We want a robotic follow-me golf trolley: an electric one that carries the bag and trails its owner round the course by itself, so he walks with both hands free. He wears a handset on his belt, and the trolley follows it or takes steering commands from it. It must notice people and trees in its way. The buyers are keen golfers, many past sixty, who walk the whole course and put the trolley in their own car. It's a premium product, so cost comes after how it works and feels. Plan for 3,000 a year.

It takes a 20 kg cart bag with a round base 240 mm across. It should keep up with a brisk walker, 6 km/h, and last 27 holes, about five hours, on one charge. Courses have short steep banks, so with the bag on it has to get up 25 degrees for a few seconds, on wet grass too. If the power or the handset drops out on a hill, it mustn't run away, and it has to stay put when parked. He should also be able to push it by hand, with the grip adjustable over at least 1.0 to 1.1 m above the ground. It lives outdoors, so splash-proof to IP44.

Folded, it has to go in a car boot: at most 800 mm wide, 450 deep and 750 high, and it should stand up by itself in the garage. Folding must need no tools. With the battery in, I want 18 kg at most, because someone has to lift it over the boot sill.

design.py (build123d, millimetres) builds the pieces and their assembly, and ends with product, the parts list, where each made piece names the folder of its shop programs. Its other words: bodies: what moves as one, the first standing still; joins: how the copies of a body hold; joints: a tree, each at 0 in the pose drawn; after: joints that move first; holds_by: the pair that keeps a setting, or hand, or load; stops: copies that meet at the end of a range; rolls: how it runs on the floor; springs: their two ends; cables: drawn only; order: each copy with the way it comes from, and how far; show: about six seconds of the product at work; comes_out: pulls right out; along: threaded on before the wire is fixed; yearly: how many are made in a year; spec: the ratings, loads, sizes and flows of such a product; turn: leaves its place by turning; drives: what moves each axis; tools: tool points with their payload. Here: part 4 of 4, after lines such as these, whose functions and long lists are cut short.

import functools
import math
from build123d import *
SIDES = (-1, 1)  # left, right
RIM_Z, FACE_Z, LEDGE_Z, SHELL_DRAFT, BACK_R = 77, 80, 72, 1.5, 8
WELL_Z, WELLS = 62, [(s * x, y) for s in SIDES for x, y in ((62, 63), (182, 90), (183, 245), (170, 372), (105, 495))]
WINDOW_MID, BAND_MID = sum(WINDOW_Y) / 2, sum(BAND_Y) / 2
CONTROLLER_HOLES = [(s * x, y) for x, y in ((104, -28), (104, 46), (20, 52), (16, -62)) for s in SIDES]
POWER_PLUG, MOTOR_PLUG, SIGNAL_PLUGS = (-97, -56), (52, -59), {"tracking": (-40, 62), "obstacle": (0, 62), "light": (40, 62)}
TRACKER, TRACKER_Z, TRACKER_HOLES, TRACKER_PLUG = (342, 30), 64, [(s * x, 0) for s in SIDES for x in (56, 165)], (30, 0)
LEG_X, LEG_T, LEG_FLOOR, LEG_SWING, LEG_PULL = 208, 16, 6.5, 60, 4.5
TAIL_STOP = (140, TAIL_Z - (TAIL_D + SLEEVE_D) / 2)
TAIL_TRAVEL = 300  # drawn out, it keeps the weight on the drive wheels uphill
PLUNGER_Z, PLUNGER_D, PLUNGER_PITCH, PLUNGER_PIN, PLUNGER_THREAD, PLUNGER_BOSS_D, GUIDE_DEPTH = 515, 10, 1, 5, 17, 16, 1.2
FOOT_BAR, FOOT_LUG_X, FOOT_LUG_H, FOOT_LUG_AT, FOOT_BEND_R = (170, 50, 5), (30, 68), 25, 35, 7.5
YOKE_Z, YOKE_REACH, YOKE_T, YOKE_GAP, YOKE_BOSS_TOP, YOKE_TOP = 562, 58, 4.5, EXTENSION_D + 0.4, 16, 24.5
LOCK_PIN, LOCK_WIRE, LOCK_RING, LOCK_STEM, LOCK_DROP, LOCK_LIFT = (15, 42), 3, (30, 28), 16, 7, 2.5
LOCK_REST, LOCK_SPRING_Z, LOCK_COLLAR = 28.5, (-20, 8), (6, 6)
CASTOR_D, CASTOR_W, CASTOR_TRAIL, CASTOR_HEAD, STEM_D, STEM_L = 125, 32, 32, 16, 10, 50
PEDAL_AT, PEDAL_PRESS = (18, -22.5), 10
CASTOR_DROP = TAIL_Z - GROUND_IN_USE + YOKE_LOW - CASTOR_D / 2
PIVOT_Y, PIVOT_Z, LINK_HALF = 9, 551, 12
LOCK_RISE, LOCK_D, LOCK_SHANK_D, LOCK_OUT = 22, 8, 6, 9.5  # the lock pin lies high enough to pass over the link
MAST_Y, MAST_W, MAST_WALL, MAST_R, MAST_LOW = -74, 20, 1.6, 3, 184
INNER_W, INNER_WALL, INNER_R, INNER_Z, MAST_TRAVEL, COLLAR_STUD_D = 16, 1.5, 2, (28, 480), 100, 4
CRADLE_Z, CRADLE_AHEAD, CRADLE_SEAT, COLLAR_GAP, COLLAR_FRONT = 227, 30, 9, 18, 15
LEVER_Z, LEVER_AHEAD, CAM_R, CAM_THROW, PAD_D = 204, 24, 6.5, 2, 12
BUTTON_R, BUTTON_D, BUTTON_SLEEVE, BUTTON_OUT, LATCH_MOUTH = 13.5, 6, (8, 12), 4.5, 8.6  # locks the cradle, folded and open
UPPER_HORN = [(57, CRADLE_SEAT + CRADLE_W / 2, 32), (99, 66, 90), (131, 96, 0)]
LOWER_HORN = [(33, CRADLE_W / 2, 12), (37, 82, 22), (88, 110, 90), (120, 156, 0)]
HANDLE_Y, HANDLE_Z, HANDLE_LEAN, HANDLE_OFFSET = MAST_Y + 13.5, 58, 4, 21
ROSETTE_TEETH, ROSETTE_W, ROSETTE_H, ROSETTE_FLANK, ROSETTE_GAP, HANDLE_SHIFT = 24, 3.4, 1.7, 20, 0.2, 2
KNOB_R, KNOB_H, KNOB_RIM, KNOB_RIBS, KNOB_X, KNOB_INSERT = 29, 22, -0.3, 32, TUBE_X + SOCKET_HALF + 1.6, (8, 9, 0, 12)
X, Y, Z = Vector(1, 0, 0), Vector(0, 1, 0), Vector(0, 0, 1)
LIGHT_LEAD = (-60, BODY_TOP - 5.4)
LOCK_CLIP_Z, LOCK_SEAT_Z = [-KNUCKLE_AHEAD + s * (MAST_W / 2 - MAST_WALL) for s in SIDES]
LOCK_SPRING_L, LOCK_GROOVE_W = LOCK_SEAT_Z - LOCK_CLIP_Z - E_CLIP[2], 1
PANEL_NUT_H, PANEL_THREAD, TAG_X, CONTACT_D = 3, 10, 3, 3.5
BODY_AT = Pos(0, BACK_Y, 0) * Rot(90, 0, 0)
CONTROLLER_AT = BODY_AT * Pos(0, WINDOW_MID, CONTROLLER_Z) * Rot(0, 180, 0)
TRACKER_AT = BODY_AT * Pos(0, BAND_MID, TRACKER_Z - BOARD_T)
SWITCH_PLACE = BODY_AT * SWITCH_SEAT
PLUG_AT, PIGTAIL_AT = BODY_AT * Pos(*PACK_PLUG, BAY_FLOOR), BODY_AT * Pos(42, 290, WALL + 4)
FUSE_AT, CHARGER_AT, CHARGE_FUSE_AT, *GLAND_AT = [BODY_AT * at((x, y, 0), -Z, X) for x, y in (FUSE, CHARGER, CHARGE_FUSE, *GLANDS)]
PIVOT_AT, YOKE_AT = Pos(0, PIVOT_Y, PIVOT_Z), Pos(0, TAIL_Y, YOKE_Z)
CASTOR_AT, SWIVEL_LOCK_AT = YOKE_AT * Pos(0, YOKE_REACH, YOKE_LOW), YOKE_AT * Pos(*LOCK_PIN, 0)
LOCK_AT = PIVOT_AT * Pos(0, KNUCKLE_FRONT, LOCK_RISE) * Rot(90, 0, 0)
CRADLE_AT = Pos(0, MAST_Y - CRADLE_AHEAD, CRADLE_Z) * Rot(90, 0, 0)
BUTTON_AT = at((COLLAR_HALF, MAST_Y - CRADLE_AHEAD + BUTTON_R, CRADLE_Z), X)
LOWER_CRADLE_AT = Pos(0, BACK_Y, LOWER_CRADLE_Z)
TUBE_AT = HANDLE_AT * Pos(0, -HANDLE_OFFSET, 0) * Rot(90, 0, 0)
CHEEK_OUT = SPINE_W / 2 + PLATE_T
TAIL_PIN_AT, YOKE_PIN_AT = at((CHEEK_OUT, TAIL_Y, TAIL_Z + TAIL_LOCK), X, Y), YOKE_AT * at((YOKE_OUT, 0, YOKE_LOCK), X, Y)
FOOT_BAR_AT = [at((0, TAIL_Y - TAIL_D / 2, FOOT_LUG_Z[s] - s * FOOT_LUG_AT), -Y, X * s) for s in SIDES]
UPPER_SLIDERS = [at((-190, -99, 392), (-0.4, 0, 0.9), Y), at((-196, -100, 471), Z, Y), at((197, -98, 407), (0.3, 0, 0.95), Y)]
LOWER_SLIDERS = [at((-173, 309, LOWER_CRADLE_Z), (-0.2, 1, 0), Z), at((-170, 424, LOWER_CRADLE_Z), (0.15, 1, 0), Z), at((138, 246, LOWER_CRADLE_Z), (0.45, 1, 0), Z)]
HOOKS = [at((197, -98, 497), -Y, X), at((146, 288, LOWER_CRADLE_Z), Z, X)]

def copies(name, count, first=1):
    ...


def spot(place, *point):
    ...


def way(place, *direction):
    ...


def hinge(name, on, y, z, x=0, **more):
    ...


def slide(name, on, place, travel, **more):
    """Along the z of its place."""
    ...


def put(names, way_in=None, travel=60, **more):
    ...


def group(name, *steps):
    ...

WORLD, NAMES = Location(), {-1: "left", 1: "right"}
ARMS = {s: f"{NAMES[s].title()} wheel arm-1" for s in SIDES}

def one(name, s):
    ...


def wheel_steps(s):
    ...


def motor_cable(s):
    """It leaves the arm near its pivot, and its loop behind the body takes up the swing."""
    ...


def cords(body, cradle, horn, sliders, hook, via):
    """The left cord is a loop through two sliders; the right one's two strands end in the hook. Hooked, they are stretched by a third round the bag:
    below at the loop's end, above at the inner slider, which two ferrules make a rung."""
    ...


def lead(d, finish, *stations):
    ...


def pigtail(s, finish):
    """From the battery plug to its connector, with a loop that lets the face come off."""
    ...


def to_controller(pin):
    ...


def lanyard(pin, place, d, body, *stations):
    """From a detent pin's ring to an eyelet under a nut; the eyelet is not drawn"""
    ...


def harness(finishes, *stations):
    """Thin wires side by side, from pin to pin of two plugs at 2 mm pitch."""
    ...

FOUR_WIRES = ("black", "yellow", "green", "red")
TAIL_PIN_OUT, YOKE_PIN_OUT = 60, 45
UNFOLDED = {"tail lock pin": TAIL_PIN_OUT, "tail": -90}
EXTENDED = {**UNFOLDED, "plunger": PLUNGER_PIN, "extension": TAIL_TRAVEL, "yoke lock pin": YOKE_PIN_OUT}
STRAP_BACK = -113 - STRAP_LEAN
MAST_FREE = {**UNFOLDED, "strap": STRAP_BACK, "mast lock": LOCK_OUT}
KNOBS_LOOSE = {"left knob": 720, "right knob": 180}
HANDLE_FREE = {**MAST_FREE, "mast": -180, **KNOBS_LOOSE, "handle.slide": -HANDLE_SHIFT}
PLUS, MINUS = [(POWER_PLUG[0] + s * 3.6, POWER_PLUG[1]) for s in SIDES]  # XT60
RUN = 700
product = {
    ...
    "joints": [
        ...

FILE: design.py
        {"name": "castor swivel", "type": "hinge", "on": "yoke", "moves": "castor swivel", "at": spot(CASTOR_AT, 0, 0, -CASTOR_HEAD), "axis": [0, 0, 1], "after": {**EXTENDED, "yoke": 90}},
        hinge("castor wheel", "castor swivel", *spot(CASTOR_AT, 0, CASTOR_TRAIL, -CASTOR_DROP)[1:]),
        hinge("castor pedal", "castor swivel", *spot(CASTOR_AT, 0, *PEDAL_AT)[1:], range=[-PEDAL_PRESS, 0], holds_by=["Castor pedal-1", "Castor fork-1"]),
        hinge("strap", "frame", PIVOT_Y, PIVOT_Z, range=[STRAP_BACK, 60], after=UNFOLDED, holds_by=["Carrying strap-1", "Strap washer-3"]),
        hinge("mast", "frame", PIVOT_Y, PIVOT_Z, range=[-180, 0], after=MAST_FREE, holds_by=["Mast lock pin-1", "Mast head-1"]),
        slide("mast lock", "mast", LOCK_AT, LOCK_OUT),
        hinge("clamp lever", "mast", MAST_Y - LEVER_AHEAD, LEVER_Z, range=[-70, 0], holds_by=["Clamp lever-1", "Clamp shoe-1"]),
        {"name": "mast slide", "type": "slide", "on": "mast", "moves": "mast slide", "at": [0, MAST_Y, CRADLE_Z], "axis": [0, 0, -1], "range": [0, MAST_TRAVEL],
         "after": {**HANDLE_FREE, "handle.turn": 180, "clamp lever": -70}, "holds_by": ["Clamp pad-1", "Inner mast-1"]},
        hinge("handle", "mast slide", HANDLE_Y, HANDLE_Z, type="turn-slide", range={"turn": [0, 345], "slide": [-HANDLE_SHIFT, 0]}, after=HANDLE_FREE, holds_by=["Handle hub-1", "Handle socket-1"]),
        *[{"name": f"{NAMES[s]} knob", "type": "screw", "on": "mast slide", "moves": f"{NAMES[s]} knob", "at": [s * KNOB_X, HANDLE_Y, HANDLE_Z], "axis": [s, 0, 0],
           "pitch": 1.25, "range": [0, 360 * 13], "comes_out": True} for s in SIDES],
        slide("cradle button", "mast", BUTTON_AT, -BUTTON_OUT, holds_by=["Cradle button-1", "Cradle button sleeve-1"]),
        hinge("cradle", "mast", MAST_Y - CRADLE_AHEAD, CRADLE_Z, range=[0, 90], after={**HANDLE_FREE, "handle.turn": 180, "cradle button": -BUTTON_OUT}, holds_by=["Cradle button-1", "Upper cradle-1"]),
    ],
    "stops": [
        *[{"joint": f"{NAMES[s]} arm.{move}", "at": end, "between": [ARMS[s], one(stop, s)]} for s in SIDES for move, end, stop in (
            ("turn", 0, "Leg stop pin"), ("turn", LEG_SWING, "Leg stop pin"), ("slide", 0, "Leg stop pin"), ("slide", s * LEG_PULL, "Arm circlip"))],
        *[{"joint": "handle.slide", "at": end, "between": [socket, "Handle hub-1"]} for end, socket in zip((0, -HANDLE_SHIFT), copies("Handle socket", 2))],
        {"joint": "tail", "at": 0, "between": ["Tail tube-1", "Tail buffer-1"]}, {"joint": "tail", "at": -90, "between": ["Tail tube-1", "Spacer sleeve-2"]},
        *[{"joint": joint, "at": end, "between": pair} for joint, ends, pair in (
            ("extension", (0,), ["Tail extension-1", "Spacer sleeve-1"]), ("castor pedal", (-PEDAL_PRESS,), ["Castor pedal-1", "Castor wheel-1"]),
            ("swivel lock pin.slide", (-LOCK_DROP,), ["Swivel lock pin-1", "Castor yoke-1"]), ("swivel lock pin.slide", (LOCK_LIFT,), ["Swivel lock collar-1", "Castor yoke-1"]),
            ("mast lock", (0,), ["Mast lock clip-1", "Outer mast-1"]), ("mast lock", (LOCK_OUT,), ["Mast lock pin-1", "Lock tab-1"]),
            ("yoke", (0, 90), ["Castor yoke-1", "Tail extension-1"]), ("mast", (-180, 0), ["Mast knuckle-1", "Mast head-1"]),
            ("mast slide", (0, MAST_TRAVEL), ["Inner mast-1", "Mast stop pin-1"]), ("cradle", (0, 90), ["Upper cradle-1", "Mast collar-1"])) for end in ends],
    ],
    "springs": [
        {"copy": "Swivel lock spring-1", "from": ["yoke", spot(SWIVEL_LOCK_AT, 0, 0, LOCK_SPRING_Z[1])], "to": ["swivel lock pin", spot(SWIVEL_LOCK_AT, 0, 0, LOCK_SPRING_Z[0])]},
        {"copy": "Mast lock spring-1", "from": ["mast", spot(LOCK_AT, 0, 0, LOCK_SEAT_Z)], "to": ["mast lock", spot(LOCK_AT, 0, 0, LOCK_SEAT_Z - LOCK_SPRING_L)]},
    ],
    "drives": [{"joint": f"{NAMES[s]} wheel", "by": [one("Motor stator", s), one("Motor rotor", s)], "rated": 8, "peak": 20, "speed": 780, "brake": False} for s in SIDES],
    # Folded it stands on the parking roller, or on a forward slope on the cheeks' toes; opened, the castor takes the roller's place
    "rolls": {"along": [0, -1, 0], "wheels": [["left wheel", "Tyre-1"], ["right wheel", "Tyre-2"], ["roller", "Parking roller-1"]]},
    "tools": [{"on": "Foot bar-1", "at": spot(FOOT_BAR_AT[0], 0, 0, FOOT_BAR[2]), "payload_kg": 20}],

    # Rails: the pack gives 25.9 V and 30 A at most through the battery plug, its connector, the 30 A fuse and the main switch to the controller (4 mm2 wires).
    # The charging socket (29.4 V, 2 A) reaches the connector through a 4 A fuse of its own. On the controller, converters give 12 V for gate drivers and relays, 5 V and 3.3 V.
    # Each motor has a bridge of six MOSFETs with a two-way shunt under each leg: 6 A rated, 10 A on a hill until its thermistor says stop, 15 A peak.
    # One cable carries its three phases, five Hall leads and the thermistor's lead.
    # The bridges brake it, with 4 N m a wheel unless the tilt sensor shows a downhill run, and let go when the castor lifts.
    # Without the 12 V a relay shorts each motor's phases, which holds the loaded trolley to 0.6 m/s on 10 degrees; the castor's pedal parks it. It wheels freely with the motor connectors parted.
    # The 12 V and both motor timers are cut by the main switch or a fuse, by the handset's stop button or the loss of its signal, by a reset of the processor,
    # and by a comparator when the supply leaves 19.7 to 31 V, as it does when a full pack refuses the braking current. The handset is worn by the golfer
    # The tracking board (5 V, 30 mA), the obstacle sensor (5 V, 100 mA) and the light strip (24 V, 170 mA) each have a plug on the controller.
    "cables": [
        *[motor_cable(s) for s in SIDES],
        pigtail(1, "red plastic"), pigtail(-1, "black plastic"),
        lead(3.8, "red plastic", (PIGTAIL_AT, (-3.6, 12, 0), (0, 1, 0)), (BODY_AT, (75, 350, 16), (1, 0.3, 0.4)), (FUSE_AT, (-TAG_X, 2, -41), (0, -1, 0))),
        lead(3.8, "red plastic", (FUSE_AT, (TAG_X, -2, -41), (0, -1, 0)), (SWITCH_PLACE, (-9.5, 0, -28), (0, 0, 1))),
        lead(3.8, "red plastic", (SWITCH_PLACE, (9.5, 0, -28), (0, 0, -1)), (BODY_AT, (92, 410, 28), (-0.3, -1, -0.5)), (BODY_AT, (100, 335, 8), (0.1, -1, 0)), *to_controller(PLUS)),
        lead(3.8, "black plastic", (PIGTAIL_AT, (3.6, 12, 0), (0, 1, 0)), (BODY_AT, (69, 332, 7), (1, 0, 0)), *to_controller(MINUS)),
        lead(1.8, "red plastic", (CHARGER_AT, (3, 0, -17), (0, 0, -1)), (BODY_AT, (145, 290, 43), (0, 1, 0.3)), (CHARGE_FUSE_AT, (3, 0, -33), (0, 0, 1))),
        lead(1.8, "red plastic", (CHARGE_FUSE_AT, (-3, 0, -33), (0, 0, -1)), (BODY_AT, (122, 308, 43), (-1, 0.2, -0.2)), (BODY_AT, (60, 328, 22), (-1, 0, -0.3)), (PIGTAIL_AT, (-3.6, 12, 2.5), (0, -1, -0.3))),
        lead(1.8, "black plastic", (CHARGER_AT, (-3, 0, -17), (0, 0, -1)), (BODY_AT, (122, 275, 28), (-1, 0.7, 0)), (BODY_AT, (65, 320, 18), (-1, 0, -0.3)), (PIGTAIL_AT, (3.6, 12, 2.5), (0, -1, -0.3))),
        *harness(FOUR_WIRES, (TRACKER_AT, (*TRACKER_PLUG, -6), (0, 0, -1)), (BODY_AT, (35, 387, 35), (0.1, -1, 0)), (CONTROLLER_AT, (*SIGNAL_PLUGS["tracking"], 8), (0, 0, -1))),
        *harness(FOUR_WIRES, (BODY_AT, (8.5, WINDOW_MID + 17, 68), (0, 1, 0)), (BODY_AT, (8.5, 368, 66), (0, 1, 0)), (BODY_AT, (4, 385, 50), (0, 0, -1)), (BODY_AT, (0, 371, 37), (0, -1, 0)),
                 (CONTROLLER_AT, (*SIGNAL_PLUGS["obstacle"], 8), (0, 0, -1))),
        *harness(("black", "red"), (BODY_AT, (*LIGHT_LEAD, LEDGE_Z), (0, 0, -1)), (BODY_AT, (*LIGHT_LEAD, LEDGE_Z - 5), (0, 0, -1)), (BODY_AT, (-58, 490, 45), (0, -1, 0)), (BODY_AT, (-44, 385, 36), (0, -1, 0)),
                 (CONTROLLER_AT, (*SIGNAL_PLUGS["light"], 8), (0, 0, -1))),
        lanyard("tail lock pin", TAIL_PIN_AT, 8, "frame", (WORLD, (46, 90, 85), (0, 0.2, -1)), (WORLD, (40, 118, 50), (-0.2, 1, 0)), (WORLD, (CHEEK_OUT + 1, TAIL_STOP[0], TAIL_STOP[1] - 8), (0, 0, 1))),
        lanyard("yoke lock pin", YOKE_PIN_AT, 6, "yoke", (YOKE_AT, (36, 20, -32), (0, 1, 0)), (YOKE_AT, (36, YOKE_REACH, -5), (0, 0, 1)), (YOKE_AT, (9.5, YOKE_REACH, YOKE_BOSS_TOP + 1), (-1, 0, 0))),
        *cords("cradle", CRADLE_AT, UPPER_HORN, UPPER_SLIDERS, HOOKS[0], [(144, 108, -17, 5, 0.4, 0.4, -0.8), (163, 130, -33, 5, 0.7, 0.7, 0)]),
        *cords("frame", LOWER_CRADLE_AT, LOWER_HORN, LOWER_SLIDERS, HOOKS[1], []),
    ],
    "order": [
        put("Spine-1"), put("Frame cheek-1", -X), put("Frame cheek-2", X), put("Cross tube-1", X, 460), put("Mast head-1", Z),
        put([*copies("Leg stop pin", 2), *copies("Rivet nut", 4)], -Y), put([*copies("Rivet nut", 2, 5), "Tail buffer-1"], Y),
        group("tub", put("Rear shell-1"), put([*copies("Cable gland", 2), "Main fuse holder-1", "Charge fuse holder-1", "Charging socket-1"], Y),
              put([*copies("Gland nut", 2), *copies("Panel nut", 2), "Fuse holder nut-1"], -Y, 100),
              put(["Main switch-1", "Main switch lever-1"], path=[way(SWITCH_PLACE, 0, 0, -42), [0, -80, 0]]), put("Panel nut-4", way(SWITCH_PLACE, 0, 0, 1), 40),
              put(["Shell gasket-1", "Battery connector-1"], -Y, 100)),
        put("@tub", -Y, 140), put(copies("Shell washer", 4), -Y, 120), put(copies("Shell bolt", 4), -Y, 130),
        put("Lower cradle-1", Y), put(copies("Lower cradle bolt", 2), Y, 200),
        group("face", put("Front shell-1"), put(["Light strip-1", "Sensor band-1", "Sensor window-1", "Battery plug-1", *copies("Battery contact", 2), *copies("Door insert", 2)], -Y), put("Panel nut-3", Y),
              put(["Obstacle sensor-1", "Tracking board-1"], Y), put(copies("Board screw", 6), Y), put("Controller board-1", Y), put(copies("Board screw", len(CONTROLLER_HOLES), 7), Y)),
        put("@face", -Y, 100), put(copies("Shell screw", len(WELLS)), Y, 100), put("Battery-1", -Y, 80),
        group("door", put("Battery door-1"), put(copies("Battery pad", 2), Y, 20)), put("@door", -Y), put(copies("Door screw", 2), -Y),
        *wheel_steps(-1), *wheel_steps(1),
        group("extension", put("Tail extension-1"), put("Extension plug-1", Z),
              group("castor", put("Castor yoke-1"), put("Swivel lock pin-1", Z, 100), put("Swivel lock spring-1", -Z), put("Swivel lock collar-1", -Z),
                    put(["Castor stem-1", "Castor fork-1", "Castor wheel-1", "Castor pedal-1"], -Z, 70), put("Castor nut-1", Z)),
              put("@castor", Y), put("Yoke bolt-1", -X, 70), put("Pivot nut-1", X), put("Yoke lock pin-1", X)),
        group("tail", put("Tail tube-1"), put(copies("Foot bar", 2), -Y), put("Plunger boss-1", X), put("Tail plug-1", -Z), put("Spacer sleeve-1", X), put("Tail washer-1", -X), put("Tail washer-2", X),
              put("@extension", Z, 440), put(["Plunger body-1", "Plunger pin-1"], X)),
        group("roller", put("Parking roller-1"), put("Spacer sleeve-3", X)),
        put("@tail", Y, 200), put(["@roller", "Spacer sleeve-2"], Y, 80), put(copies("Cheek bolt", 3), -X, 70), put(copies("Cheek nut", 3), X, 30), put("Tail lock pin-1", X, 70),
        group("handle", put("Handle tube-1"), put("Grip shell-1", way(TUBE_AT, 0, 0, 1)), put("Grip shell-2", way(TUBE_AT, 0, 0, -1)), put("Grip trim-1", Z)),
        group("inner mast", put("Inner mast-1"), put("Handle hub-1", -Z, 70), put("Mast pin-1", X, 80), put("Handle rod-1", X, 230)),
        group("mast", put("Outer mast-1"), put("Mast knuckle-1", Z, 70), put("Knuckle pin-1", X),
              put("Mast lock spring-1", Z), put("Mast lock pin-1", -Y), put("Mast lock clip-1", Z), put("Lock tab-1", -Y), put(copies("Tab stud", 2), -Y), put("Mast lock knob-1", -Y), put("Mast plug-1", Z),
              put("Mast collar-1", -Z, 70), put("Collar stud-1", -X), put("@inner mast", -Z, 310), put("Mast stop pin-1", Y), put(["Cradle button sleeve-1", "Cradle button-1"], X),
              put("Clamp pad-1", -Y), put("Clamp shoe-1", -Y), put("Clamp lever-1", -Y), put("Clamp lever pin-1", X),
              put("Handle socket-1", -X), put("Handle socket-2", X), put("@handle", way(TUBE_AT, 0, 1, 0), 70), put("Handle pin-1", -X), put("Handle pin-2", X), put("Knob washer-1", -X), put("Knob washer-2", X),
              put("Upper cradle-1", -Y, aside={"Cradle button-1": [-BUTTON_OUT, 0, 0]}), put("Cradle pivot bolt-1", -X), put("Cradle pivot nut-1", X),
              *[step for s in SIDES for step in (group(f"{NAMES[s]} knob", put(one("Knob insert", s)), put(one("Handle knob", s), X * s, 30)), put(f"@{NAMES[s]} knob", X * s, 30))]),
        put("@mast", -Y, 120), put(copies("Strap washer", 2), Z), put("Carrying strap-1", Z), put("Strap bush-1", -X), put("Strap bush-2", X), put("Strap washer-3", -X), put("Mast pivot bolt-1", -X, 80), put("Strap washer-4", X), put("Pivot nut-2", X),
        # Sliders, ferrules and hooks are threaded on the cords, which are knotted inside hooks and cradles
        put([*copies("Cord slider", 2), *copies("Cord slider", 2, 4)], -X), put(["Cord slider-3", "Cord slider-6", *copies("Cord hook", 2)], X), put(copies("Cord ferrule", 2), way(UPPER_SLIDERS[0], 0, 0, 1), 20),
    ],
    "show": [
        {"move": {"tail lock pin": TAIL_PIN_OUT, "yoke lock pin": YOKE_PIN_OUT, "plunger": PLUNGER_PIN, "mast lock": LOCK_OUT, "left cam lever": 60, "right cam lever": 60, **KNOBS_LOOSE}, "seconds": 0.2},
        {"move": {"left arm.slide": -LEG_PULL, "right arm.slide": LEG_PULL, "handle.slide": -HANDLE_SHIFT}, "seconds": 0.1},
        {"move": {"tail": -90, "extension": TAIL_TRAVEL, "yoke": 90, "left arm.turn": LEG_SWING, "right arm.turn": LEG_SWING}, "seconds": 1.2},
        {"move": {"tail lock pin": 0, "yoke lock pin": 0, "plunger": 0, "left arm.slide": 0, "right arm.slide": 0, "strap": STRAP_BACK}, "seconds": 0.3},
        {"move": {"mast": -180, "left cam lever": 0, "right cam lever": 0}, "seconds": 1},
        {"move": {"handle.turn": 255, "mast lock": 0, "cradle button": -BUTTON_OUT}, "seconds": 0.9},
        {"move": {"cradle": 90, "handle.slide": 0}, "seconds": 0.4},
        {"move": {"left knob": 0, "right knob": 0, "cradle button": 0}, "seconds": 0.1},
        {"light": True, "move": {"roll": RUN, "castor wheel": math.degrees(2 * RUN / CASTOR_D)}, "seconds": 2},
    ],
    "spec": {"grams": 18000, "volts": 25.9, "watts": 50, "run_hours": 5, "ip": 44, "use": "outdoor",
             "loads": [{"on": bar, "newtons": 100, "way": [0, 1, 0]} for bar in copies("Foot bar", 2)]},
}
